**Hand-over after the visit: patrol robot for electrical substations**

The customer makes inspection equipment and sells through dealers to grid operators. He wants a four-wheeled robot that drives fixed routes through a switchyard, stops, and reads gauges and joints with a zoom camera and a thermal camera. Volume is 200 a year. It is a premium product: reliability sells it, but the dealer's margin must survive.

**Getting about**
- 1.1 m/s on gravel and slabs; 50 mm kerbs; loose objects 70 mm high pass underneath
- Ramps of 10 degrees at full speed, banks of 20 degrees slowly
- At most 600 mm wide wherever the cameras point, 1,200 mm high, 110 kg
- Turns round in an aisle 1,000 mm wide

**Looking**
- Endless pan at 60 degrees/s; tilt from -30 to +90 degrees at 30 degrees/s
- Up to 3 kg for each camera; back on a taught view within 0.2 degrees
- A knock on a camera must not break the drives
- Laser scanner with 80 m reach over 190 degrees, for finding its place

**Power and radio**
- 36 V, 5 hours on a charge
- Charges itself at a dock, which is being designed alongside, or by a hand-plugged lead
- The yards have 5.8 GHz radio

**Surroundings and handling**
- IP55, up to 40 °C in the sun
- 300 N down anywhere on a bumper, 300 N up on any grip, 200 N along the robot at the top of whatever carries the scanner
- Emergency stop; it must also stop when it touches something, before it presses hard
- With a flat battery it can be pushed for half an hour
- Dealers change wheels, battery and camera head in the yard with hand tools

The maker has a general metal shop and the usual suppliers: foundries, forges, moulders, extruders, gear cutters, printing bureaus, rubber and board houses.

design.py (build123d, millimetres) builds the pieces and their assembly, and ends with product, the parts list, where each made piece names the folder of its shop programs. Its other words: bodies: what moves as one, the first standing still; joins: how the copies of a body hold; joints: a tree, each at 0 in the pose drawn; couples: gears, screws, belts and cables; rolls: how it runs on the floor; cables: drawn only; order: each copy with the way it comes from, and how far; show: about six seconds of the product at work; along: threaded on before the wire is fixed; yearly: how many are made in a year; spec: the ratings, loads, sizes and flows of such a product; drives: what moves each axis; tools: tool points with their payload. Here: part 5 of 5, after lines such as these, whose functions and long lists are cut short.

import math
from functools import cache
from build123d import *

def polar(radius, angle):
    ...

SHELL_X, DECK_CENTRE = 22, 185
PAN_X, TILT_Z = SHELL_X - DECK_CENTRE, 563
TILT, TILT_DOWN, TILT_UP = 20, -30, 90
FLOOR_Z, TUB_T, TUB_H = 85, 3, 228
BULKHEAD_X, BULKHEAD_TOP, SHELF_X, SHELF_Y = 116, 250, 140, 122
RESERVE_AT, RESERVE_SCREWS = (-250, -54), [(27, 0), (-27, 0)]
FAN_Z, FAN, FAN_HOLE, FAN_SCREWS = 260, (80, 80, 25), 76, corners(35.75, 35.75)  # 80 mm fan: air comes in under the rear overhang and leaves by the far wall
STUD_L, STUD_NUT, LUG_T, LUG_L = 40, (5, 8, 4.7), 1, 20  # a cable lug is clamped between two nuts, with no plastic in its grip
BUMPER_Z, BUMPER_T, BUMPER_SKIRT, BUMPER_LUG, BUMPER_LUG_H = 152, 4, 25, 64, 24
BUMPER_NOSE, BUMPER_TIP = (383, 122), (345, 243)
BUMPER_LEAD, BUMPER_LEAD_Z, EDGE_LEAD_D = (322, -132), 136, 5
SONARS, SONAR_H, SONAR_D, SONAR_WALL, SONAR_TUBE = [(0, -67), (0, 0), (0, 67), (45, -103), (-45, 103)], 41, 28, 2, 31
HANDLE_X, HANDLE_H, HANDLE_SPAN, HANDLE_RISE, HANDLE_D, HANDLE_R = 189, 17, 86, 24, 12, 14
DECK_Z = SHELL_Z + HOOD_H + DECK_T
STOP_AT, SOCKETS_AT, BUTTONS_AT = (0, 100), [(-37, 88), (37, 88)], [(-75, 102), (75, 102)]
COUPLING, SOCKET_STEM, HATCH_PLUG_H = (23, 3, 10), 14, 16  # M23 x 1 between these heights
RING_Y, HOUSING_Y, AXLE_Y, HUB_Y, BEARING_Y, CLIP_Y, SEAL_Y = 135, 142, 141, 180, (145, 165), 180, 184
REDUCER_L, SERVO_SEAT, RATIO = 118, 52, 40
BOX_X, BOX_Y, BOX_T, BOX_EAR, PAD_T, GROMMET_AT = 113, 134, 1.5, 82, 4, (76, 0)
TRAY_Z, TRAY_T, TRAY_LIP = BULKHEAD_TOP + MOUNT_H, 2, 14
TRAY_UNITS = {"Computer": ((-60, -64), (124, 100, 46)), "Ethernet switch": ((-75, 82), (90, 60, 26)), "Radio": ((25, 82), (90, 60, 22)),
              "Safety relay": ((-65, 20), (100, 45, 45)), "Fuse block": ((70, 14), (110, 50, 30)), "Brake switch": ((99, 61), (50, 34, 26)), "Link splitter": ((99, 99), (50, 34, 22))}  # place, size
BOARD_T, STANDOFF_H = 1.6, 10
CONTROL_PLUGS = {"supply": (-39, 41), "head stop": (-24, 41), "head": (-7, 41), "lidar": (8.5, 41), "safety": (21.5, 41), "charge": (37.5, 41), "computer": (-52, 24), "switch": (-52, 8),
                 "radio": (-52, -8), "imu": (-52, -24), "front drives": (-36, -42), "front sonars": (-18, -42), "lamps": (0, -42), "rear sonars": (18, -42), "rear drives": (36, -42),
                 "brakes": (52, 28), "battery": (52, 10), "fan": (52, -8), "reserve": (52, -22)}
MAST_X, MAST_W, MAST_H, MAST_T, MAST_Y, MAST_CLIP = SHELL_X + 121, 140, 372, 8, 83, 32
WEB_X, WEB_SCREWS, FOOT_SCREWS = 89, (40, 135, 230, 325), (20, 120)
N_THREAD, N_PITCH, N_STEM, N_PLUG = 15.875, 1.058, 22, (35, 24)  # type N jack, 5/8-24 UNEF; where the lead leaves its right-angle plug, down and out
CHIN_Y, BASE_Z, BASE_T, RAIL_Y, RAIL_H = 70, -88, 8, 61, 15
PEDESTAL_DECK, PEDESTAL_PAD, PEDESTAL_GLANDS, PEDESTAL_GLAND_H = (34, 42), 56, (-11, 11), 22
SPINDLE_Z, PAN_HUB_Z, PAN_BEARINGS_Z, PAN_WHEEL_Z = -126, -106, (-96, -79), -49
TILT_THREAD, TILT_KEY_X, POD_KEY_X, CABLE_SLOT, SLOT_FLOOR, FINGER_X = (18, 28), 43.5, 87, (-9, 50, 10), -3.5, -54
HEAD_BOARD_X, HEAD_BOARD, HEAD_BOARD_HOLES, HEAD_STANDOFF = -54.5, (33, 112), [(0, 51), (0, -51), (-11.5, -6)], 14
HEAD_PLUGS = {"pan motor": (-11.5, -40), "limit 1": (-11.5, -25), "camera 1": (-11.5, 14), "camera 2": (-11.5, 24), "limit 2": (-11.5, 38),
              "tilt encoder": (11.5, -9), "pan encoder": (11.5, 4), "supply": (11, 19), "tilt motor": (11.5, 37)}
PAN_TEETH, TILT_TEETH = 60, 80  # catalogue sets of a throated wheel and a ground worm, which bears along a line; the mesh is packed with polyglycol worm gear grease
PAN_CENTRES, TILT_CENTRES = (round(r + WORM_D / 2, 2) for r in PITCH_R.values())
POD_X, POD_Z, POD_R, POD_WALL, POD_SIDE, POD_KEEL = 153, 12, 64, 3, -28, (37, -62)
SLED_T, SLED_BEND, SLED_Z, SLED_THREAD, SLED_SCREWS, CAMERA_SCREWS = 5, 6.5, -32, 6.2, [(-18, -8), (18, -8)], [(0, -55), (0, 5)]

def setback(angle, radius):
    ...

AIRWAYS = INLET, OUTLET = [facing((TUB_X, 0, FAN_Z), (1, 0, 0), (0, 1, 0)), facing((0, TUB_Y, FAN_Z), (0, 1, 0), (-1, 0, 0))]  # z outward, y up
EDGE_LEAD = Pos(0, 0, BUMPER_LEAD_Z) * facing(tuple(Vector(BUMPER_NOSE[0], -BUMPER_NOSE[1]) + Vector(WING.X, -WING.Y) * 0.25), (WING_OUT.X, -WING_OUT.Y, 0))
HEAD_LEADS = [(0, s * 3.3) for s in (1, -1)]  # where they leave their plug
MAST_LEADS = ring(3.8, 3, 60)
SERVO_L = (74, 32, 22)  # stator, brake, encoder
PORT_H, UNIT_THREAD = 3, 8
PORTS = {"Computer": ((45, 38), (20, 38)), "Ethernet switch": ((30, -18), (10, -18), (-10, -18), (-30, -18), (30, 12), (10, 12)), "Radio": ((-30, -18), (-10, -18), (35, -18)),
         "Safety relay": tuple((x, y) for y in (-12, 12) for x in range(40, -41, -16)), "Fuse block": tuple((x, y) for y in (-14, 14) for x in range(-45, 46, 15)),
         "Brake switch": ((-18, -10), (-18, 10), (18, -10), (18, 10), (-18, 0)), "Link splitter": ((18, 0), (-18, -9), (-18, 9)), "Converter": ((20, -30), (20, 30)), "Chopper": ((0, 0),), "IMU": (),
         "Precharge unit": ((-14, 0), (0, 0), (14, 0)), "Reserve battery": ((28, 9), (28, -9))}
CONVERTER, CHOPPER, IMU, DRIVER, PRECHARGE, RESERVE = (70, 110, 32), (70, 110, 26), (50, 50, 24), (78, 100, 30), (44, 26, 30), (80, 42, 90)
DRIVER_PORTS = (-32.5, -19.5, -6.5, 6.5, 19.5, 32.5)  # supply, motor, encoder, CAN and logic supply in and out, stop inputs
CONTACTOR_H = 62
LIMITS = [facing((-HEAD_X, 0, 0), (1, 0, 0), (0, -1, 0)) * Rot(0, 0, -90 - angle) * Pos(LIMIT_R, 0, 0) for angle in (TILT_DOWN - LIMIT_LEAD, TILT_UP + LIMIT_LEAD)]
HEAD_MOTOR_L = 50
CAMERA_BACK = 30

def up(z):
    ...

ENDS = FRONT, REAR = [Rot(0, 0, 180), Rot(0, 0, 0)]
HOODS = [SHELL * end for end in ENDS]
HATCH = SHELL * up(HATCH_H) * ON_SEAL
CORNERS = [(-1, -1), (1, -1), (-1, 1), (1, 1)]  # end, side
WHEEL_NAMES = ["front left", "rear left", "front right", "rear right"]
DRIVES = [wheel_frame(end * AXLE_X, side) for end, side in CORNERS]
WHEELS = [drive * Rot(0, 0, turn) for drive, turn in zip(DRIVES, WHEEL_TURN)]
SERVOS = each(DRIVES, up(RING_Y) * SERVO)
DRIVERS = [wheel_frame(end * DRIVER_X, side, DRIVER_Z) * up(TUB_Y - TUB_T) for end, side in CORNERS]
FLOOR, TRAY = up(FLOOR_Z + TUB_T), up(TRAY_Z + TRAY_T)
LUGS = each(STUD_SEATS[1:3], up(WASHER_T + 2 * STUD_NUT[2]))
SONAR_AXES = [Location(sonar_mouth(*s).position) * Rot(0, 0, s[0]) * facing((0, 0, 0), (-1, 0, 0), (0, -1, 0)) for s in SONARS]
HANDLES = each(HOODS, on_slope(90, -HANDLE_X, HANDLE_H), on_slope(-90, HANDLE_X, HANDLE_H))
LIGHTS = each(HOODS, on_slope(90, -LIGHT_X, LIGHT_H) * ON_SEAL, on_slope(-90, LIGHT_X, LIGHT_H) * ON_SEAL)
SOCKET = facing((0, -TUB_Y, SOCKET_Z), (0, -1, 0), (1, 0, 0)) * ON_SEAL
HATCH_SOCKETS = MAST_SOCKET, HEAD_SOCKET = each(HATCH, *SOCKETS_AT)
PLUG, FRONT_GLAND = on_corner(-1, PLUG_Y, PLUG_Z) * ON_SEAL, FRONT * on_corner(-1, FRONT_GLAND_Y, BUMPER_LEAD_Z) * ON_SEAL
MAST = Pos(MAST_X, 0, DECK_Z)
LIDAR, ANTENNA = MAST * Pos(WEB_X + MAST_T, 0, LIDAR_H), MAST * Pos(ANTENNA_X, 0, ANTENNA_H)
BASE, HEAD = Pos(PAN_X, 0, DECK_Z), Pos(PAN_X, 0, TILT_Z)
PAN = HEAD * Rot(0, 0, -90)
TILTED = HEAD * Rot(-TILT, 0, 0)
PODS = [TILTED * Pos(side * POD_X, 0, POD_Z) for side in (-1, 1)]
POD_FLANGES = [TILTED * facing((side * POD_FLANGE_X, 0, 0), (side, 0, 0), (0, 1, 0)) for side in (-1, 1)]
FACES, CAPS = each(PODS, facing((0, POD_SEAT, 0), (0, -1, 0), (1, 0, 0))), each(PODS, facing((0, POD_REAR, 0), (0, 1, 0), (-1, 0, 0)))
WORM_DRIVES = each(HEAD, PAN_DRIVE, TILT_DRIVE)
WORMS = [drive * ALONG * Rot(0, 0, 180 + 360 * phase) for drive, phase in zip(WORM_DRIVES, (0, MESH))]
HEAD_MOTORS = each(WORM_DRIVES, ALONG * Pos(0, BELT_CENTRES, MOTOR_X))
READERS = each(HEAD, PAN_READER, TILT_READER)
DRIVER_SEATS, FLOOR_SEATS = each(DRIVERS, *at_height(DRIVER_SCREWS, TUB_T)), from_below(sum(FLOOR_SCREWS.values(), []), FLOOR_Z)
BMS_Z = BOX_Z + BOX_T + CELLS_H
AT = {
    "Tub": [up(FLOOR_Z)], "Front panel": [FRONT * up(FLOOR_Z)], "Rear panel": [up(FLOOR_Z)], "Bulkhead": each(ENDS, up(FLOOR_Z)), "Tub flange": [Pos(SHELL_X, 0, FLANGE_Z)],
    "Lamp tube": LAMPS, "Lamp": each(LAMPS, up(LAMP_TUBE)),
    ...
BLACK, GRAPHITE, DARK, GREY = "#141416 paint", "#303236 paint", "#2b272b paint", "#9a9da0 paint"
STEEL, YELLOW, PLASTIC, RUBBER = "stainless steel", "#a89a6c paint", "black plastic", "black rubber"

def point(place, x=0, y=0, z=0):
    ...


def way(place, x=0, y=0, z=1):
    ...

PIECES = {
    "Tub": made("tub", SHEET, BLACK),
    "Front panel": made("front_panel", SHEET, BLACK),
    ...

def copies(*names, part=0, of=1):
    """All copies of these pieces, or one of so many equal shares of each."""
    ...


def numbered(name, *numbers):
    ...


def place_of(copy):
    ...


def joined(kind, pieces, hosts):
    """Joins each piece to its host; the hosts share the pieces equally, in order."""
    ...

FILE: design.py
# ---- What moves as one

AXES = ["pan", "tilt"]
POD_PIECES = ["Tilt shaft", "Tilt wheel", "Tilt circlip", "Tilt shim", "Tilt nut", "Tilt clutch hub", "Tilt bearing inner", "Stop finger", "Pod key", "Pod gasket", "Visible pod", "Thermal pod", "Pod flange", "Pod flange screw",
              "Pod collar", "Collar screw", "Pod face", "Pod cap", "Pod screw", "Window seal", "Window", "Thermal bezel", "Thermal window", "Window ring", "Window screw", "Sled", "Sled screw", "Zoom camera", "Thermal camera", "Camera screw"]
HEAD_PIECES = ["Head housing", "Left cover", "Right cover", "Cover screw", "Cover dowel", "Stop pin", "Tilt bearing outer", "Tilt seal", "Base plate", "Base screw", "Pan hub", "Pan hub screw",
               "Pan bearing outer", "Pan circlip", "Pan seal", "Slip ring rotor", "Head standoff", "Head board", "Worm bracket", "Worm bearing outer", "Retainer", "Retainer screw", "Head motor",
               "Motor screw", "Belt", "Bracket screw", "Bracket dowel", "Base dowel", "Encoder reader", "Limit sensor", "Sensor screw"]
WHEEL_PIECES = ["Axle", "Reducer output", "Axle bearing inner", "Hub", "Axle washer", "Axle nut", "Rim half", "Inner rim half", "Rim stud", "Rim nut", "Tyre", "Inner tube", "Wheel washer", "Wheel bolt"]
CLUTCH_PIECES = ["Clutch key", "Clutch lining", "Pressure plate", "Disc spring", "Encoder ring"]
BODIES = {"frame": ["Tub-1"], "head": copies(*HEAD_PIECES) + numbered("Board screw", 5, 6, 7) + numbered("Sealing washer M5", 1, 2, 3, 4),
          "pods": copies(*POD_PIECES) + copies(*CLUTCH_PIECES, part=1, of=2)}
JOINTS = [{"name": "pan", "type": "hinge", "on": "frame", "moves": "head", "at": point(HEAD, z=BASE_Z), "axis": [0, 0, 1]},
          {"name": "tilt", "type": "hinge", "on": "head", "moves": "pods", "at": point(HEAD), "axis": [-1, 0, 0], "range": [TILT_DOWN - TILT, TILT_UP - TILT]}]
COUPLES = []
# The motor gives 0.127 Nm at 2.2 A; through the 3:1 belt and the greased worm, 40% together, that is the peak, and 1.45 A the rating. The worms lock themselves
AXIS_DRIVES = [{"joint": "pan", "by": ["Head motor-1", "Head rotor-1"], "rated": 6, "peak": 9, "speed": 60},
               {"joint": "tilt", "by": ["Head motor-2", "Head rotor-2"], "rated": 8, "peak": 12, "speed": 30}]


def spinning(name, on, place, pieces, axis=None):
    BODIES[name] = pieces
    JOINTS.append({"name": name, "type": "hinge", "on": on, "moves": name, "at": point(place), "axis": axis or way(place)})


for k, name in enumerate(WHEEL_NAMES):
    n = k + 1
    spinning(f"{name} wheel", "frame", DRIVES[k] * up(BEARING_Y[1]), copies(*WHEEL_PIECES, part=k, of=4) + [f"Key-{n}", f"Bearing spacer-{n}"], [0, -1, 0])
    spinning(f"{name} rotor", "frame", SERVOS[k], [f"Servo rotor-{n}", f"Reducer input-{n}", f"Clamp screw-{n}"])
    COUPLES.append({"follows": f"{name} rotor", "drive": f"{name} wheel", "ratio": -RATIO * CORNERS[k][1], "between": [f"Reducer input-{n}", f"Reducer output-{n}"], "unit": True})
    AXIS_DRIVES.append({"joint": f"{name} wheel", "by": [f"Servo stator-{n}", f"Servo rotor-{n}"], "rated": 23, "peak": 45, "speed": 420, "brake": True})  # 0.64 Nm x 40 x 90%

for k, (axis, wheel, ratio) in enumerate((("pan", "Pan wheel-1", -PAN_TEETH), ("tilt", "Tilt wheel-1", TILT_TEETH))):
    n = k + 1
    spinning(f"{axis} worm", "head", WORMS[k], copies("Worm", "Worm shaft", "Worm pin", "Shim", "Worm bearing inner", "Worm pulley", part=k, of=2) + [f"Pulley screw-{2 * n}"])
    spinning(f"{axis} rotor", "head", HEAD_MOTORS[k], [f"Head rotor-{n}", f"Motor pulley-{n}", f"Pulley screw-{2 * n - 1}"])
    COUPLES.append({"follows": f"{axis} worm", "drive": axis, "ratio": ratio, "between": [f"Worm-{n}", wheel]})
    COUPLES.append({"follows": f"{axis} rotor", "drive": f"{axis} worm", "between": [f"Motor pulley-{n}", f"Worm pulley-{n}"], "belt": f"Belt-{n}"})

PANELS, COVERS = ["Front panel-1", "Rear panel-1"], ["Left cover-1", "Right cover-1"]
POD_TUBES, DECKS = ["Visible pod-1", "Thermal pod-1"], copies("Deck plate")
CLUTCH_HUBS = ["Clutch hub-1", "Tilt clutch hub-1"]
JOINS = [
    *joined("weld", PANELS + copies("Bulkhead", "Tub flange"), ["Tub-1"]), *joined("weld", PANELS, ["Tub flange-1"]),
    *joined("weld", copies("Lamp tube"), PANELS[:1]), *joined("weld", copies("Sonar tube"), copies("Hood")), *joined("weld", copies("Seal ledge"), copies("Hood")),
    *joined("weld", copies("Hatch rib"), ["Hatch-1"]), *joined("stake", copies("Hood nut", "Knob nut"), ["Tub flange-1"]),
    # Self-clinching: the sheet flows into an undercut of the shank
    *joined("press", copies("Shelf nut"), copies("Bulkhead")), *joined("press", copies("Bumper nut"), PANELS),
    *joined("press", copies("Deck nut"), copies("Hood")), *joined("press", copies("Standoff"), ["Tray-1"]), *joined("press", copies("Dock nut"), PANELS[1:]),
    *joined("press", copies("Strap nut"), ["Battery box-1"]), *joined("press", copies("Rim stud"), copies("Rim half")),
    # Bearing rings on k5 journals and lip seals, drawn at their nominal size
    *joined("press", copies("Axle bearing inner"), copies("Axle")), *joined("press", copies("Worm bearing inner"), copies("Worm shaft")),
    *joined("press", copies("Axle seal"), copies("Axle housing")), *joined("press", ["Pan seal-1"], ["Pan hub-1"]), *joined("press", copies("Tilt seal"), COVERS),
    # Pressed into aluminium or steel, with retaining compound
    *joined("press", copies("Pan bearing outer"), ["Pan hub-1"]), *joined("press", copies("Tilt bearing outer"), COVERS), *joined("press", ["Stop finger-1"], ["Tilt shaft-1"]),
    *joined("press", copies("Cover dowel"), COVERS), *joined("press", copies("Stop pin"), COVERS[:1]),
    *joined("press", copies("Base dowel"), ["Base plate-1"]), *joined("press", copies("Bracket dowel"), ["Base plate-1", "Right cover-1"]),
    # It is the air that presses the beads on the rim
    *joined("press", copies("Rim half"), copies("Tyre")), *joined("press", copies("Inner rim half"), copies("Tyre")),
    *joined("clamp", copies("Servo rotor"), copies("Reducer input")), *joined("press", ["Cable bush-1"], ["Bumper carrier-2"]),
    *joined("press", copies("Worm pin"), copies("Worm shaft")), *joined("press", copies("Worm pin"), copies("Worm")),
    *joined("clamp", copies("Pod collar"), copies("Pod flange")), *joined("clamp", copies("Pod flange"), ["Tilt shaft-1"]),
    *joined("glue", copies("Lamp"), copies("Lamp tube")), *joined("glue", copies("Sonar"), copies("Sonar tube")), *joined("glue", copies("Safety edge"), copies("Bumper carrier")),
    *joined("glue", copies("Left corner seal", "Right corner seal", "End gasket", "Side gasket"), ["Tub flange-1"]), *joined("glue", copies("Vent patch"), copies("Hood")),
    *joined("glue", copies("Hatch seal"), copies("Seal ledge")), *joined("glue", copies("Hatch seal"), copies("Hood")),
    *joined("glue", ["Battery pad-1"], ["Tub-1"]), *joined("glue", ["Cell module-1"], ["Battery box-1"]), *joined("glue", ["BMS-1"], ["Cell module-1"]),
    *joined("glue", copies("Encoder ring"), CLUTCH_HUBS), *joined("glue", ["Thermal window-1"], ["Thermal bezel-1"]),
    # Bedded in sealant, which only keeps the rain out: screws hold these, and they part again
    *joined("glue", copies("Axle housing"), ["Tub-1"]), *joined("glue", copies("Handle"), copies("Hood")), *joined("glue", copies("Filter grille"), ["Rear panel-1", "Tub-1"]),
    *joined("glue", DECKS, copies("Hood")), *joined("glue", ["Pedestal-1", "Mast foot-1"], DECKS), ["Spindle-1", "Pedestal-1", "glue"], ["Pan hub-1", "Base plate-1", "glue"],
    *joined("glue", [*COVERS, "Base plate-1"], ["Head housing-1"]), *joined("glue", COVERS, ["Base plate-1"]), *joined("glue", copies("Pod flange"), POD_TUBES), *joined("glue", copies("Pod face"), POD_TUBES),
]

# ---- Order of assembly
# Screws go in with medium threadlocker, which also seals the threads that pierce the skin; it is not listed as a join
# Fuses, plugs, the brake switch and the control board are reached through the hatch; drives, tray and battery with the hoods off.
# Head and mast unplug on top of the hatch, so it comes off free of both hoods; its own leads hang in loops that let it lift by 200, and unplug too.
# The rivet nuts are set from outside, once the tub is coated. The head's leads pass the pedestal's glands on the bench, before their plug is crimped on.
# A wheel comes off by its three bolts with the air in it: four studs of its own, with their nuts at the back, keep the split rim shut.

ABOVE, BELOW, BACK = [0, 0, 1], [0, 0, -1], (0, 0, -1)


def first(*pieces):
    return [{"put": list(pieces)}]


def put(pieces, source, travel):
    return [{"put": pieces, "from": list(source), "travel": travel}] if pieces else []


def fit(pieces, travel, axis=(0, 0, 1)):
    """Steps that bring each copy in along an axis of its own."""
    ways = {}
    for piece in pieces:
        ways.setdefault(tuple(way(place_of(piece), *axis)), []).append(piece)
    return [step for source, some in ways.items() for step in put(some, source, travel)]


def by_path(pieces, *moves):
    return [{"put": pieces, "path": [list(move) for move in moves]}]


def group(name, *steps):
    return [{"group": name, "steps": sum(steps, [])}]


def built(name, source, travel, *steps):
    """Built aside, then brought in."""
    return group(name, *steps) + put([f"@{name}"], source, travel)


def scaled(direction, length):
    return [round(v * length, 3) for v in direction]


def bearing(name, number, travel, axis=(0, 0, 1)):
    return fit([f"{name} outer-{number}", f"{name} inner-{number}"], travel, axis)


def tub_steps():
    steps = first("Tub-1")
    for k, end in enumerate((-1, 1)):
        mine = lambda *names: copies(*names, part=k, of=2)
        steps += built(f"bulkhead {k + 1}", ABOVE, 240, first(*mine("Bulkhead")), fit(mine("Shelf nut"), 5))
        steps += built(f"end panel {k + 1}", ABOVE, 240, first(PANELS[k]), fit(mine("Bumper nut"), 5), fit(copies("Dock nut"), 5) if k else fit(copies("Lamp tube"), 70))
    steps += put(["Tub flange-1"], ABOVE, 30) + fit(copies("Hood nut", "Knob nut"), 16)
    steps += fit(["Panel seal 12-1", "Panel seal 16-1", "Panel seal 30-1"], 5)
    steps += fit(copies("Lamp"), 20) + fit(copies("Charging socket", "Bumper plug") + ["Small gland-1"], 20) + fit(copies("Socket nut", "Gland nut M12") + ["Panel nut M16-1"], 12)
    for n, airway in enumerate(AIRWAYS, 1):
        steps += built(f"filter {n}", way(airway), 20, first(f"Filter grille-{n}"), fit([f"Filter mat-{n}"], 8, BACK))
    electrodes = [built(f"electrode {n}", [1, 0, 0], 40, first(f"Electrode-{n}"), fit(numbered("Electrode stud", 2 * n - 1, 2 * n), 10, BACK)) for n in (1, 2)]
    steps += built("dock", [1, 0, 0], 25, first("Insulator-1"), *electrodes, fit(numbered("Sealing washer M5", 5, 6, 7, 8), 20),
                   fit(numbered("Stud nut", 1, 2, 3, 4), 20), fit(numbered("Stud nut", 5, 6), 15), fit(copies("Dock gasket"), 20, BACK))
    steps += fit(copies("Insulator screw"), 28) + fit(copies("Cable lug"), 10) + fit(numbered("Stud nut", 7, 8), 10)
    return steps + fit(copies("Grille screw"), 70) + fit(copies("Fan"), 20) + fit(copies("Fan screw"), 38)


def wheel_end_steps(k):
    mine, (end, side), name = lambda *names: copies(*names, part=k, of=4), CORNERS[k], WHEEL_NAMES[k]
    out, radial = [0, side, 0], way(WHEELS[k], 1, 0, 0)
    steps = group(f"{name} drive", first(*mine("Reducer case", "Reducer output", "Reducer input")), fit(mine("Drive ring"), 40), fit(mine("Ring screw"), 25),
                  fit(mine("Servo stator", "Servo rotor", "Servo brake", "Servo encoder"), 40), fit(mine("Servo screw"), 18), fit(mine("Clamp screw"), 45))
    steps += by_path([f"@{name} drive"], scaled(out, -26), (17 * end, 0, 0), (0, 0, 260))
    steps += built(f"{name} axle", out, 40, first(*mine("Axle housing")), bearing("Axle bearing", 2 * k + 1, 50), fit([f"Bearing spacer-{k + 1}"], 40), bearing("Axle bearing", 2 * k + 2, 35),
                   fit(mine("Axle circlip"), 20), fit(mine("Axle"), 110, BACK), by_path([f"Key-{k + 1}"], scaled(radial, 4), scaled(out, 60)), fit(mine("Axle seal"), 60))
    return steps + fit(mine("Housing screw"), 22)


def wheel_steps(k):
    mine = lambda *names: copies(*names, part=k, of=4)
    tube = [{"put": mine("Inner tube"), "in_place": "threaded"}]  # tucked into the tyre while empty
    steps = fit(mine("Hub"), 65) + fit(mine("Axle washer"), 30) + fit(mine("Axle nut"), 30)
    out = [0, CORNERS[k][1], 0]
    outer = built(f"{WHEEL_NAMES[k]} rim", out, 60, first(*mine("Rim half")), fit(mine("Rim stud"), 14, BACK))
    steps += built(f"{WHEEL_NAMES[k]} wheel", out, 110, first(*mine("Tyre")), outer, tube, fit(mine("Inner rim half"), 60), fit(mine("Rim nut"), 8))
    return steps + fit(mine("Wheel washer"), 5) + fit(mine("Wheel bolt"), 18)


def battery_steps():
    steps = put(["Battery pad-1"], ABOVE, 260)
    steps += built("battery", ABOVE, 260, first("Battery box-1"), fit(copies("Strap nut"), 5), put(copies("Cell module", "BMS"), ABOVE, 170),
                   built("battery lid", ABOVE, 20, first("Battery lid-1"), put(["Grommet-1"], ABOVE, 10)), fit(copies("Strap"), 40), fit(copies("Strap washer"), 5), fit(copies("Strap screw"), 10))
    steps += fit(copies("Box screw"), 12) + fit(copies("Rubber mount"), 12)
    steps += built("tray", ABOVE, 80, first("Tray-1"), fit(copies("Standoff"), 14, BACK), fit(copies(*TRAY_UNITS), 20), fit(copies("Unit screw"), 10),
                   fit(["Control board-1"], 20), fit(numbered("Board screw", 1, 2, 3, 4), 8))
    return steps + fit(copies("Tray screw"), 10)


def bumper_steps(k):
    mine, out = lambda *names: copies(*names, part=k, of=2), way(ENDS[k], 1, 0, 0)
    steps = built(f"bumper {k + 1}", out, 60, first(*mine("Bumper carrier")), put(mine("Safety edge"), out, 60), put(["Cable bush-1"] * k, BELOW, 8)) + fit(mine("Bumper screw"), 14)
    return steps + put(mine("Bumper step"), out, 170) + fit(mine("Step screw"), 18)


def worm_drive_steps(k):
    mine, n = lambda *names: copies(*names, part=k, of=2), k + 1
    worm = built(f"worm {n}", way(WORMS[k]), 90, first(*mine("Worm shaft")), fit(mine("Worm"), 65), fit(mine("Worm pin"), 14))
    return [first(*mine("Worm bracket")), worm, fit(mine("Shim"), 30, BACK),
            bearing("Worm bearing", 2 * n - 1, 30, BACK), bearing("Worm bearing", 2 * n, 12, BACK), fit(mine("Retainer"), 20),
            fit(mine("Retainer screw"), 8), by_path(mine("Head motor", "Head rotor"), scaled(way(HEAD_MOTORS[k]), -26), scaled(way(HEAD_MOTORS[k], 0, 1, 0), 50)), fit(mine("Motor screw"), 14),
            fit(mine("Motor pulley", "Worm pulley"), 20), fit(mine("Pulley screw"), 8),
            [{"put": mine("Belt"), "in_place": "wound"}]]  # endless: looped over the pulleys with the motor slid in


def cover_steps(k):
    mine = lambda *names: copies(*names, part=k, of=2)
    sensors, screws = (copies("Limit sensor"), numbered("Sensor screw", 5, 6, 7, 8)) if k == 0 else (["Encoder reader-2"], numbered("Sensor screw", 3, 4))
    inward = [1 - 2 * k, 0, 0]
    return [first(COVERS[k]), bearing("Tilt bearing", k + 1, 20, BACK), fit(mine("Tilt seal"), 12), put(mine("Cover dowel") + ([] if k else copies("Stop pin")), inward, 10), fit(sensors, 12), fit(screws, 10)]


def pod_steps(k):
    mine = lambda *names: copies(*names, part=k, of=2)
    tube, camera = (("Visible pod-1", "Zoom camera-1"), ("Thermal pod-1", "Thermal camera-1"))[k]
    window = built("thermal window", way(FACES[k], 0, 0, -1), 12, first("Thermal bezel-1"), fit(["Thermal window-1"], 6, BACK)) if k else fit(["Window-1"], 12, BACK)
    steps = by_path(mine("Pod key"), scaled(way(AT["Pod key"][k]), 4), scaled(way(POD_FLANGES[k]), 30))
    collar = by_path(mine("Pod collar"), scaled(way(POD_FLANGES[k]), 14), scaled(way(CAPS[k]), 110))
    steps += built(f"pod {k + 1}", way(POD_FLANGES[k]), 45, first(tube), fit(mine("Pod flange"), 30, BACK), fit(mine("Pod flange screw"), 16), collar) + fit(mine("Collar screw"), 30)
    steps += built(f"pod face {k + 1}", way(FACES[k]), 70, first(*mine("Pod face")), fit(mine("Window seal"), 12, BACK), window, fit(mine("Window ring"), 10, BACK), fit(mine("Window screw"), 8))
    steps += built(f"camera {k + 1}", way(CAPS[k]), 210, first(*mine("Pod cap")), fit(mine("Pod gasket"), 5, BACK), fit(mine("Sled"), 10, (0, -1, 0)), fit(mine("Sled screw"), 10), fit([camera], 10), fit(mine("Camera screw"), 10))
    return steps + fit(mine("Pod screw"), 22)


def head_steps():
    """Slip ring, pan motor and pan encoder are plugged into the board on the bench; the tilt leads and the cameras' through the open left end, before its cover goes on."""
    cartridge = built("pan bearings", BELOW, 100, first("Pan hub-1"), bearing("Pan bearing", 2, 50, BACK), fit(["Pan spacer-1"], 35, BACK), bearing("Pan bearing", 1, 30, BACK),
                      fit(["Pan circlip-1"], 15, BACK), fit(["Pan seal-1"], 12), fit(["Spindle-1"], 80, BACK))
    clutch = lambda n, wheel, source, travel: built(f"clutch {n}", source, travel, first(CLUTCH_HUBS[n - 1]), fit([f"Encoder ring-{n}"], 12, BACK),
                                                    *[fit([piece], 18) for piece in (f"Clutch lining-{2 * n - 1}", wheel, f"Clutch lining-{2 * n}", f"Pressure plate-{n}")])
    bolted = lambda n: fit([f"Bracket dowel-{n}"], 18, BACK) + fit(numbered("Sealing washer M5", 2 * n - 1, 2 * n), 8) + fit(numbered("Bracket screw", 2 * n - 1, 2 * n), 18)
    base = built("head base", BELOW, 130, first("Base plate-1"), cartridge, fit(copies("Pan hub screw"), 16), by_path(["Clutch key-1"], scaled(way(PAN, 1, 0, 0), 4), (0, 0, 45)),
                 clutch(1, "Pan wheel-1", ABOVE, 45), fit(["Disc spring-1"], 15), fit(["Pan nut-1"], 15),
                 fit(["Encoder reader-1"], 20, (1, 0, 0)), fit(numbered("Sensor screw", 1, 2), 10), fit(copies("Head standoff"), 10), fit(["Head board-1"], 10), fit(numbered("Board screw", 5, 6, 7), 8),
                 built("pan drive", way(WORM_DRIVES[0], 0, 1, 0), 50, *worm_drive_steps(0)), bolted(1), fit(copies("Base dowel"), 18, BACK),
                 fit(copies("Slip ring", "Slip ring rotor"), 40, BACK), fit(copies("Slip ring screw"), 10))
    shaft = built("tilt shaft", [-1, 0, 0], 80, first("Tilt shaft-1"), fit(["Disc spring-2"], 95, BACK), fit(["Clutch key-2"], 10), clutch(2, "Tilt wheel-1", [1, 0, 0], 95),
                  fit(["Tilt circlip-1"], 70), fit(["Tilt circlip-2"], 60), fit(["Tilt shim-1"], 60), fit(["Tilt nut-1"], 150), fit(["Stop finger-1"], 12))
    right = built("right cover", [1, 0, 0], 205, *cover_steps(1), shaft, built("tilt drive", ABOVE, 50, *worm_drive_steps(1)), bolted(2))
    return [first("Head housing-1"), base, fit(copies("Base screw"), 18), right, fit(copies("Cover screw", part=1, of=2), 18),
            built("left cover", [-1, 0, 0], 65, *cover_steps(0)), fit(copies("Cover screw", part=0, of=2), 18), pod_steps(0), pod_steps(1)]


def mast_steps():
    steps = put(["Mast foot-1"], ABOVE, 20) + fit(numbered("Deck bolt", 5, 6, 7, 8), 28) + put(["Left mast plate-1"], [0, -1, 0], 20) + fit(numbered("Mast screw", 5, 6), 18)
    steps += put(["Mast web-1"], [0, 1, 0], 180) + put(["Right mast plate-1"], [0, 1, 0], 20) + fit(numbered("Mast screw", 1, 2, 3, 4, *range(7, 13)), 18)
    steps += put(copies("Lidar housing", "Lidar hood"), [1, 0, 0], 60) + fit(copies("Lidar screw"), 18)
    return steps + built("antenna", [-1, 0, 0], 100, first("Antenna bracket-1"), fit(["Antenna-1"], 25), fit(["Antenna nut-1"], 20), fit(["Antenna plug-1"], 14, BACK)) + fit(copies("Antenna screw"), 16)


def hood_steps(k):
    mine = lambda *names: copies(*names, part=k, of=2)
    steps = [first(*mine("Hood")), fit(mine("Sonar tube"), 20), fit(mine("Seal ledge"), 10, (-1, 0, 0)), fit(mine("Deck nut"), 5), fit(mine("Sonar"), 18), fit(numbered("Panel seal 12", 2 * k + 2, 2 * k + 3), 5),
             fit(mine("Status light"), 18), fit(mine("Light nut"), 14), fit(mine("Vent patch"), 5),
             fit(mine("Handle", "Backing plate"), 10), fit(mine("Handle screw"), 14), fit(mine("Hatch seal"), 10, BACK), put(mine("Deck plate"), ABOVE, 20)]
    if k:
        steps.append(mast_steps())
    else:
        steps += [put(["Pedestal-1"], ABOVE, 20), fit(numbered("Deck bolt", 1, 2, 3, 4), 28), fit(numbered("Panel seal 12", 6, 7), 5), fit(numbered("Small gland", 2, 3), 12),
                  built("head", ABOVE, 60, *head_steps()), fit(copies("Spindle screw"), 18)]
    return built(f"hood {k + 1}", ABOVE, 100, *steps) + fit(mine("Hood screw"), 18)


ORDER = tub_steps() + by_path(["IMU-1"], (0, 0, 30), (-20, 0, 0), (0, 0, 230)) + put(copies("Converter", "Contactor", "Chopper", "Precharge unit"), ABOVE, 260)
ORDER += fit(copies("Sealing washer M4")[len(DRIVER_SEATS):-len(RESERVE_SCREWS)], 5) + fit(copies("Floor screw")[:-len(RESERVE_SCREWS)], 12)
ORDER += [step for k in range(4) for step in wheel_end_steps(k)]
ORDER += put(["Reserve battery-1"], ABOVE, 260) + fit(copies("Sealing washer M4")[-len(RESERVE_SCREWS):], 5) + fit(copies("Floor screw")[-len(RESERVE_SCREWS):], 12)
ORDER += [step for k, (_, side) in enumerate(CORNERS) for step in by_path([f"Servo driver-{k + 1}"], (0, -12 * side, 0), (0, 0, 150))]
ORDER += fit(copies("Sealing washer M4")[:len(DRIVER_SEATS)], 5) + fit(copies("Driver screw"), 12)
ORDER += battery_steps() + bumper_steps(0) + bumper_steps(1) + [step for k in range(4) for step in wheel_steps(k)]
ORDER += fit(copies("End gasket", "Side gasket"), 5) + put(copies("Left corner seal", "Right corner seal"), ABOVE, 30) + hood_steps(0) + hood_steps(1)
ORDER += built("hatch", ABOVE, 80, first("Hatch-1"), put(copies("Hatch rib"), BELOW, 60), fit(copies("Panel seal 20", "Panel seal 22") + numbered("Panel seal 16", 2, 3), 5),
               fit(copies("Stop button", "Push button", "Mast socket", "Head socket"), 40), fit(copies("Stop button nut", "Gland nut M20") + numbered("Panel nut M16", 2, 3), 36))
ORDER += fit(copies("Star knob"), 18) + fit(copies("Mast plug", "Head plug"), 12)

# ---- Cables
# Each is drawn as one line with all its cores, without its plugs and without the ties that hold it to tray and walls

RED, ORANGE, GREEN = "#b3261e plastic", "#d9731a plastic", "#3c8a4a plastic"
BEND = 3.3  # bend radius, in cable diameters


def laid(d, points, body="frame"):
    """Straight runs between the points, with a bend at each corner."""
    points = [Vector(p) for p in points]
    ways = [(b - a).normalized() for a, b in zip(points, points[1:])]
    stations = [(points[0], ways[0])]
    for corner, before, after in zip(points[1:], ways, ways[1:]):
        reach = setback(before.get_angle(after), BEND * d)
        stations += [(corner - before * reach, before), (corner + after * reach, after)]
    stations.append((points[-1], ways[-1]))
    return [[body, [round(v, 2) for v in at], [round(v, 4) for v in heading]] for (at, heading), (last, _) in zip(stations, [(Vector(), 0), *stations]) if (at - last).length > 0.5]


def cable(d, finish, *points, body="frame"):
    return {"d": d, "finish": finish, "through": laid(d, points, body)}


def down_to(level, end, *via):
    """At that height past the places (x, y), and down to a terminal."""
    return [*((*p[:2], level) for p in (*via, end)), end]


def over(level, start, end, *via):
    return [start, *down_to(level, end, start, *via)]


def looped(d, finish, start, level, end, turn):
    """A lead of the hatch: across the tray as far as y = turn and back, for slack."""
    back = start[0] + math.copysign(2 * BEND * d + 2, end[0] - start[0])
    return cable(d, finish, *over(level, start, end, (start[0], turn), (back, turn)))


def lead_out(place, *reaches, x=0, y=0):
    return [point(place, x, y, z) for z in reaches]


def port(name, number):
    place, size = TRAY_UNITS[name]
    return point(TRAY * Pos(*place), *PORTS[name][number], size[2] + PORT_H)


def floor_port(name, size, number):
    return point(AT[name][0], *PORTS[name][number], size[2] + PORT_H)


def plug(name):
    return point(AT["Control board"][0], *CONTROL_PLUGS[name], BOARD_T + PLUG_H)


def driver_port(k, number):
    """Counted from the middle of the robot toward its end."""
    end, side = CORNERS[k]
    return point(DRIVERS[k], -end * side * DRIVER_PORTS[number], DRIVER[1] / 2 + PORT_H, -DRIVER[2] / 2 - 3)


def terminal(k, x, y):
    return point(AT["Contactor"][k], x, y, CONTACTOR_H)


PLUG_H, LOW, MIDDLE, HIGH, TOP, UNDER_TRAY, UNDER_FAN = 6, 334, 342, 350, 360, TRAY_Z - 8, 185
FUSES = [port("Fuse block", k) for k in range(14)]
RELAY = {name: port("Safety relay", k) for k, name in enumerate(("head", "board", "contactor", "precharge", "front drives", "front edge", "brakes", "rear edge", "rear drives", "stop", "reset"))}
CONVERTER_IN, CONVERTER_OUT = (floor_port("Converter", CONVERTER, k) for k in (0, 1))
GAP_X, SHORT_LOOP, LONG_LOOP = SHELF_X + 22, -40, -115
MAIN, POWER, FEED, SINGLE, MOTOR = 7, 8, 8, 4.5, 7  # across: 1 x 10 mm2, 2 x 2.5 mm2, 4 x 1.25 mm2, 1 x 4 mm2, 4 x 1 mm2


def from_battery(x, y, level, end, *via):
    x += GROMMET_AT[0]
    return [(x, y, BMS_Z + 12), (x, y, UNDER_TRAY), *over(level, (GAP_X + 8, y, UNDER_TRAY), end, *via)]


def from_socket(x, y, end):
    return [point(SOCKET, x, -8, -12), (x, y, UNDER_TRAY), *over(LOW, (GAP_X - 8, y, UNDER_TRAY), end)]


def from_electrode(k, *on):
    """Up from the lug to below the fan, and on."""
    x, y, z = point(LUGS[k], 0, -LUG_L, 3)
    return [(x, y, z), (x, y, UNDER_FAN), *on]


CABLES = [
    cable(MAIN, RED, *from_battery(-5, -3.8, LOW, FUSES[6])), cable(MAIN, RUBBER, *from_battery(-5, 3.8, LOW, FUSES[13])), cable(3, GREEN, *from_battery(-2, -9, MIDDLE, plug("battery"), (140, -22))),
    cable(MAIN, RED, *over(HIGH, FUSES[4], terminal(0, 0, -11))), cable(MAIN, RED, *over(HIGH, FUSES[5], terminal(0, 0, 11))),
    cable(SINGLE, RED, *over(HIGH, FUSES[12], terminal(1, 0, 11))), cable(SINGLE, RED, *from_electrode(1, *down_to(UNDER_FAN, terminal(1, 0, -11)))),
    cable(SINGLE, RUBBER, *from_electrode(0, *over(MIDDLE, (250, -22, UNDER_FAN), FUSES[11]))),
    cable(SINGLE, RED, *from_socket(-4, -91, FUSES[2])), cable(SINGLE, RUBBER, *from_socket(4, -97, FUSES[3])),
    cable(POWER, RED, *over(MIDDLE, FUSES[7], CONVERTER_IN)), cable(FEED, RED, *over(MIDDLE, CONVERTER_OUT, plug("supply"))),
    cable(POWER, RED, *over(MIDDLE, FUSES[10], point(AT["Chopper"][0], z=CHOPPER[2] + PORT_H))),
    cable(4, GREY, *over(LOW, plug("charge"), terminal(1, 13, 0), (135, -14), (215, -14))), cable(4, GREY, *over(LOW, RELAY["contactor"], terminal(0, 13, 0), (215, 12))),
    *[cable(2.5, RED, *over(170 + 6 * k, floor_port("Precharge unit", PRECHARGE, 2 * k), terminal(0, 3 * (2 * k - 1), y))) for k, y in enumerate((11, -11))],
    cable(3, GREY, *over(LOW, RELAY["precharge"], floor_port("Precharge unit", PRECHARGE, 1), (215, 4))),
    cable(3, GREY, *over(MIDDLE, plug("reserve"), floor_port("Reserve battery", RESERVE, 0))), cable(4, RED, *over(HIGH, floor_port("Reserve battery", RESERVE, 1), port("Brake switch", 4))),
    cable(2.5, GREY, *over(LOW, point(INLET, 0, FAN[1] / 2, -TUB_T - FAN[2] + 4), plug("fan"), (215, -8), (135, -8))),
    cable(4, GREY, *over(LOW, plug("safety"), RELAY["board"])), cable(6, RED, *over(MIDDLE, plug("head stop"), RELAY["head"])),
    cable(3, GREY, point(HATCH, STOP_AT[0] - 10.5, STOP_AT[1], -29), *down_to(MIDDLE, RELAY["stop"], (0, STOP_AT[1]), (0, SHORT_LOOP - 40), (-22, SHORT_LOOP - 40))),
    cable(4, GREY, *over(HIGH, plug("brakes"), port("Brake switch", 0))), cable(4, GREY, *over(LOW, port("Brake switch", 1), RELAY["brakes"])),
    cable(4, GREY, *over(HIGH, plug("computer"), port("Computer", 1))), cable(3, GREY, *over(MIDDLE, plug("switch"), port("Ethernet switch", 3))), cable(3, GREY, *over(LOW, plug("radio"), port("Radio", 1))),
    cable(4, GREEN, *over(MIDDLE, port("Computer", 0), port("Ethernet switch", 2))), cable(4, GREEN, *over(LOW, port("Radio", 0), port("Ethernet switch", 1))),
    cable(4, GREEN, *over(LOW - 10, port("Link splitter", 1), port("Ethernet switch", 4))), cable(4, GREEN, *over(LOW - 10, port("Link splitter", 2), port("Ethernet switch", 5))),
    cable(3, GREY, *over(LOW, plug("imu"), point(AT["IMU"][0], -12, 0, IMU[2]), (-125, -6))),
    looped(2.5, GREY, point(HATCH, *BUTTONS_AT[0], -22), LOW, RELAY["reset"], SHORT_LOOP - 40),
    cable(2.5, GREY, *from_battery(-2, 9, LOW, point(HATCH, *BUTTONS_AT[1], -22), (GAP_X - 30, 9), (GAP_X - 30, LONG_LOOP), (SHELL_X + BUTTONS_AT[1][0], LONG_LOOP))),
]

for k, (end, side) in enumerate(CORNERS):
    motor, encoder = (point(SERVOS[k], x * end * side, 0, sum(SERVO_L)) for x in (12, -12))
    brake = [point(SERVOS[k], 0, y, SERVO_L[0] + SERVO_L[1] / 2) for y in (-30, -48)]
    CABLES += [cable(POWER, RED, *over(MIDDLE, FUSES[(0, 1, 8, 9)[k]], driver_port(k, 0), *[(-70, 60)] * (k == 2))), cable(MOTOR, ORANGE, *over(TOP, motor, driver_port(k, 1))),
               cable(4, GREEN, *over(HIGH, encoder, driver_port(k, 2))), cable(3.5, GREY, brake[0], *over(HIGH, brake[1], port("Brake switch", 2 + (side > 0)), (end * 150, 20 * side))),
               cable(3.5, GREY, *over(HIGH, RELAY["front drives" if end < 0 else "rear drives"], driver_port(k, 5)))]

for k, (end, name) in enumerate(((-1, "front"), (1, "rear"))):
    CABLES += [cable(4, GREY, *over(MIDDLE, plug(f"{name} drives"), driver_port(k, 3))), cable(4, GREY, *over(LOW, driver_port(k, 4), driver_port(k + 2, 4)))]
    sonars = [HOODS[k] * SONAR_AXES[n] * up(SONAR_TUBE + 11) for n in (4, 0, 1, 2, 3)][::end]
    CABLES += [cable(2.5, GREY, *lead_out(a, 0, 12), *lead_out(b, 12, 0)) for a, b in zip(sonars, sonars[1:])]
    CABLES.append(cable(2.5, GREY, *lead_out(sonars[1], 0, 30), *down_to(HIGH, plug(f"{name} sonars"), (SHELL_X + 150 * end, -90))))
    near, far = LIGHTS[2 * k:2 * k + 2][::-end]
    CABLES += [cable(2, GREY, *lead_out(near, -14, -48), *down_to(HIGH, plug("lamps"))), cable(2, GREY, *lead_out(near, -14, -30), *lead_out(far, -30, -14))]

CABLES += [cable(3, GREY, point(lamp, z=-12), *over(LOW, point(lamp, z=-64), plug("lamps"), (-120, -90))) for lamp in AT["Lamp"]]

# The bumpers' switching strips
CABLES += [cable(3, RUBBER, *lead_out(FRONT * EDGE_LEAD, 0, -40), point(FRONT_GLAND, z=45), *over(MIDDLE, point(FRONT_GLAND, z=-30), RELAY["front edge"])),
           cable(4, RUBBER, *lead_out(PLUG, 38, 62), (*BUMPER_LEAD, 215), (*BUMPER_LEAD, BUMPER_LEAD_Z), *lead_out(EDGE_LEAD, -30, 0)),
           cable(3, GREY, point(PLUG, z=-10), *over(MIDDLE, point(PLUG, z=-30), RELAY["rear edge"]))]


# From the head and the mast over the shell to their plugs, and from the hatch's sockets in loops to the tray
def into(socket, offset, rise):
    return lead_out(socket, rise, HATCH_PLUG_H, x=offset[0], y=offset[1])


for k, y in enumerate(PEDESTAL_GLANDS):
    z, out = DECK_Z + PEDESTAL_GLAND_H, 14 * (1 - k)
    CABLES.append(cable(6, RUBBER, (PAN_X - 12, y / 3, z), (PAN_X - 30, y, z), (-272 - out, y, z), (-296 - out, 60, 392), (-240 - out, 135 + out, 400), (-99, 112 + out, 423), (-36, 100 + out, 440),
                        *into(HEAD_SOCKET, HEAD_LEADS[k], 74 - 8 * k)))
for k in range(2):
    x, out = 18 + 8 * k, 8 * k
    CABLES.append(cable(5, RUBBER, point(LIDAR, x, 40, -14), point(LIDAR, x, 40, -90), (322 + out, 105, 400), (285, 138 + out, 395), (143, 122 + out, 411), (82, 100 + out, 432),
                        *into(MAST_SOCKET, MAST_LEADS[k], 56)))

CABLES.append(cable(4, RUBBER, *(point(ANTENNA, -x, 0, -N_PLUG[0]) for x in (N_PLUG[1], 88)), (60, 60, 415), *into(MAST_SOCKET, MAST_LEADS[2], 46)))
CABLES += [looped(d, finish, point(socket, *offset, -SOCKET_STEM), LOW + 3, end, turn) for d, finish, socket, offset, end, turn in (
    (6, RED, HEAD_SOCKET, (-3.3, 0), plug("head"), LONG_LOOP), (6, GREEN, HEAD_SOCKET, (3.3, 0), port("Link splitter", 0), SHORT_LOOP),
    (5, GREY, MAST_SOCKET, MAST_LEADS[0], plug("lidar"), LONG_LOOP), (5, GREEN, MAST_SOCKET, MAST_LEADS[1], port("Ethernet switch", 0), SHORT_LOOP),
    (4, RUBBER, MAST_SOCKET, MAST_LEADS[2], port("Radio", 2), SHORT_LOOP))]


# Inside the head
def in_head(*points):
    return [point(HEAD, *p) for p in points]


def head_plug(name, level):
    x, y = HEAD_PLUGS[name]
    return in_head((HEAD_BOARD_X + x, y, level), (HEAD_BOARD_X + x, y, BASE_Z + HEAD_STANDOFF + BOARD_T + PLUG_H))


def from_slip_ring(angle):
    return in_head((*polar(2.2, angle), SPINDLE_Z + 38), (*polar(2.2, angle), -21))


def to_camera(side, z, start):
    """From the head in a slack loop into the tilt shaft's slot, and through the shaft."""
    x = CABLE_SLOT[0] + 5 * side
    inside = [(x, 19, z), (x, 0, z), (side * 120, 0, z), (side * 120, 58, z), (side * POD_X, 58, z + POD_Z), (side * POD_X, CAMERA_BACK, z + POD_Z)]
    return {"d": 3, "finish": GREEN if z > 0 else GREY, "through": laid(3, start, "head") + laid(3, [point(TILTED, *p) for p in inside], "pods")}


LIMIT_LEADS = [[point(HEAD * at, 6, s * y, 11) for y in (5.5, 20)] for at, s in zip(LIMITS, (1, -1))]
CABLES += [cable(d, finish, *points, body="head") for d, finish, points in (
    (4.5, RED, from_slip_ring(180) + head_plug("supply", -21)),
    (3, ORANGE, in_head((10, -PAN_CENTRES - 21, -3), (10, -71, -3), (-64, -68, -8)) + head_plug("pan motor", -42)),
    (3, ORANGE, lead_out(HEAD_MOTORS[1], -HEAD_MOTOR_L, -HEAD_MOTOR_L - 18) + in_head((-43, 62, 10)) + head_plug("tilt motor", -45)),
    (2.5, GREY, [point(READERS[0], 6, 0, 33), point(READERS[0], 6, 0, 48)] + head_plug("pan encoder", -40)),
    (2.5, GREY, [point(READERS[1], x, 0, 17) for x in (12, 26)] + in_head((50, 50, -32), (-26, 30, -32)) + head_plug("tilt encoder", -32)),
    (2, GREY, LIMIT_LEADS[0] + in_head((-62, -60, 0)) + head_plug("limit 1", -36)), (2, GREY, LIMIT_LEADS[1] + head_plug("limit 2", -45)))]
for k, side in enumerate((-1, 1)):
    x = CABLE_SLOT[0] + 5 * side
    CABLES += [to_camera(side, 1.8, from_slip_ring(60 - 120 * k) + in_head((x, 30, -26), (x, 62, -34), (x, 68, -12))),
               to_camera(side, -1.8, head_plug(f"camera {k + 1}", -44)[::-1] + in_head((x - 18, 60, -40), (x - 4, 70, -14)))]

product = {
    "name": "Four-wheeled substation patrol robot",
    "yearly": 200,
    "pieces": PIECES,
    "bodies": BODIES,
    "joins": JOINS,
    "joints": JOINTS,
    "couples": COUPLES,
    "drives": AXIS_DRIVES,
    "tools": [{"on": tube, "at": point(pod, y=sum(y for _, y in CAMERA_SCREWS) / 2), "payload_kg": 3} for tube, pod in zip(POD_TUBES, PODS)],
    "rolls": {"along": [-1, 0, 0], "wheels": [[f"{name} wheel", f"Tyre-{k + 1}"] for k, name in enumerate(WHEEL_NAMES)]},
    # Rails
    #   36 V, 60 A: battery, switched and guarded by its BMS, to the main fuse in the fuse block and through Contactor-1 (10 mm2, a lead for each pole);
    #     behind the contactor a 20 A fuse each for the four drivers and for the Chopper (2 x 2.5 mm2), which takes what the motors generate when the battery is full or cut off
    #     The Precharge unit lies across Contactor-1. The Safety relay closes it 0.5 s ahead: 2 A through 22 ohm bring the 4.5 mF of drivers and Chopper within 0.3 V, and the contactor makes under 10 A
    #   36 V, 20 A: charging behind 25 A fuses, from the socket, or from the dock's electrodes through Contactor-2 (4 mm2, a lead for each pole);
    #     two 55 V switches in series on the control board feed its coil, and the board reads its mirror contact before the robot leaves the dock
    #   24 V, 15 A: Converter, to the control board (4 x 1.25 mm2, a core for each 10 A contact of the plug; 9.2 A in all, 11.3 A peak, half in each).
    #     Each branch has its fuse there: drivers' logic 1 A (0.4 A), Fan and the Reserve battery's charger 1 A (0.3 A), head motors 6.3 A (2.9 A, 5 A peak),
    #     head board and cameras 2 A (0.6 A), lidar 2 A (1 A), brakes 2 A (1.2 A), safety relay and contactor coils 1 A (0.5 A), lamps 1 A (0.4 A)
    #   24 V, 2 A: Reserve battery, to the Brake switch only
    #   12 V and 5 V: regulators on the control board; behind a 3 A fuse the computer (2.1 A), behind 2 A Ethernet switch, radio, sonars, status lights and IMU (1.2 A)
    #   12 V, 1 A and 3.3 V: step-down converters on the head board, for the cameras, encoders and limit sensors
    # Drives and inputs
    #   wheel motor (7 A, 14 A peak): its Servo driver, orange cable; its encoder: the same driver, green cable; the drivers: CAN and logic supply from the control board, so a stop loses no counts
    #   wheel brakes (24 V 0.3 A; 32 Nm at the wheel): from the control board's switch through a delayed contact of the Safety relay and the Brake switch, a grey lead each;
    #     once they are open the switch holds them at half the voltage
    #   Brake switch, under the hatch: turned to PUSH it opens the stop circuit and puts both poles of the brakes on the Reserve battery (red lead),
    #     which holds them open for an hour with the main battery, Converter and control board dead
    #   pan and tilt motors (1.45 A, 2.5 A at the trip) with their encoders: an H-bridge each on the head board, orange cables; axis encoders and limit sensors: head board inputs
    #   head, through the slip ring: motor rail, 24 V and ground (3 x 0.75 mm2) and RS-485 in one cable; in the other two pairs for each camera, to the Link splitter and a switch port each
    #   lidar: Ethernet switch; sonars (RS-485), computer and IMU (RS-232) and BMS (CAN): control board; antenna: radio; Fan: control board
    # Heat
    #   On patrol the body holds 115 W. The Fan moves 25 m3/h through both mats (8 W/K) and the skin passes 5 W/K: the air inside is 9 K over ambient, 14 K in full sun.
    #   Drivers, Converter and Chopper lie against the tub.
    # Stopping
    #   The stop button and both safety edges open the Safety relay. At once it cuts the head's motor rail (plug "head stop") and trips the drivers' quick stop, a ramp of 0.25 g that
    #   keeps the robot upright down 15 degrees; 0.5 s later it opens their safe torque off inputs and the brakes' supply. The stop button also drops Contactor-1, whose mirror contact the relay checks.
    #   On slopes of 15 to 25 degrees, which the IMU reads, the control board holds the speed to 0.15 m/s, from which no stop overturns the robot.
    #   The sonars' beams take in all that stands as high as the edges until it is 0.55 m away. Within 1 m of what they or the lidar have seen the robot slows, in 0.35 m, to 0.15 m/s;
    #   from that it stops 9 mm after an edge has switched, within the 13 mm of overtravel.
    #   Nothing is muted. Each edge has its own pair of the relay's contacts, which inhibits in all four drivers the direction toward it; at rest the relay gives the torque back,
    #   so the robot can only back away until that edge is free. Three signal contacts tell the control board which edge or button has stopped it.
    #   Push button-1 resets the stop button's circuit; Push button-2 switches the battery on and off at its BMS
    "cables": CABLES,
    "order": ORDER,
    "show": [{"move": {"roll": 600, "pan": -90, "tilt": -TILT}, "seconds": 2}, {"move": {"pan": -20, "tilt": 45}, "seconds": 1.5},
             {"move": {"pan": -160, "tilt": -40}, "seconds": 1.5}, {"move": {"roll": 0, "pan": 0, "tilt": 0}, "seconds": 2}],
    "spec": {"grams": 94000, "volts": 36, "run_hours": 5, "ip": 55,
             "loads": [{"on": "Handle-1", "newtons": 300, "way": [0, 0, 1], "at": point(HANDLES[0], z=HANDLE_RISE)},
                       {"on": "Bumper carrier-2", "newtons": 300, "way": [0, 0, -1], "at": [BUMPER_NOSE[0] - 3, 0, BUMPER_Z]},
                       {"on": "Bumper carrier-1", "newtons": 300, "way": [0, 0, -1], "at": [10 - BUMPER_TIP[0], BUMPER_TIP[1] - 10, BUMPER_Z]},
                       {"on": "Mast web-1", "newtons": 200, "way": [1, 0, 0], "at": point(MAST, WEB_X, 0, MAST_H - 10)}]},
}
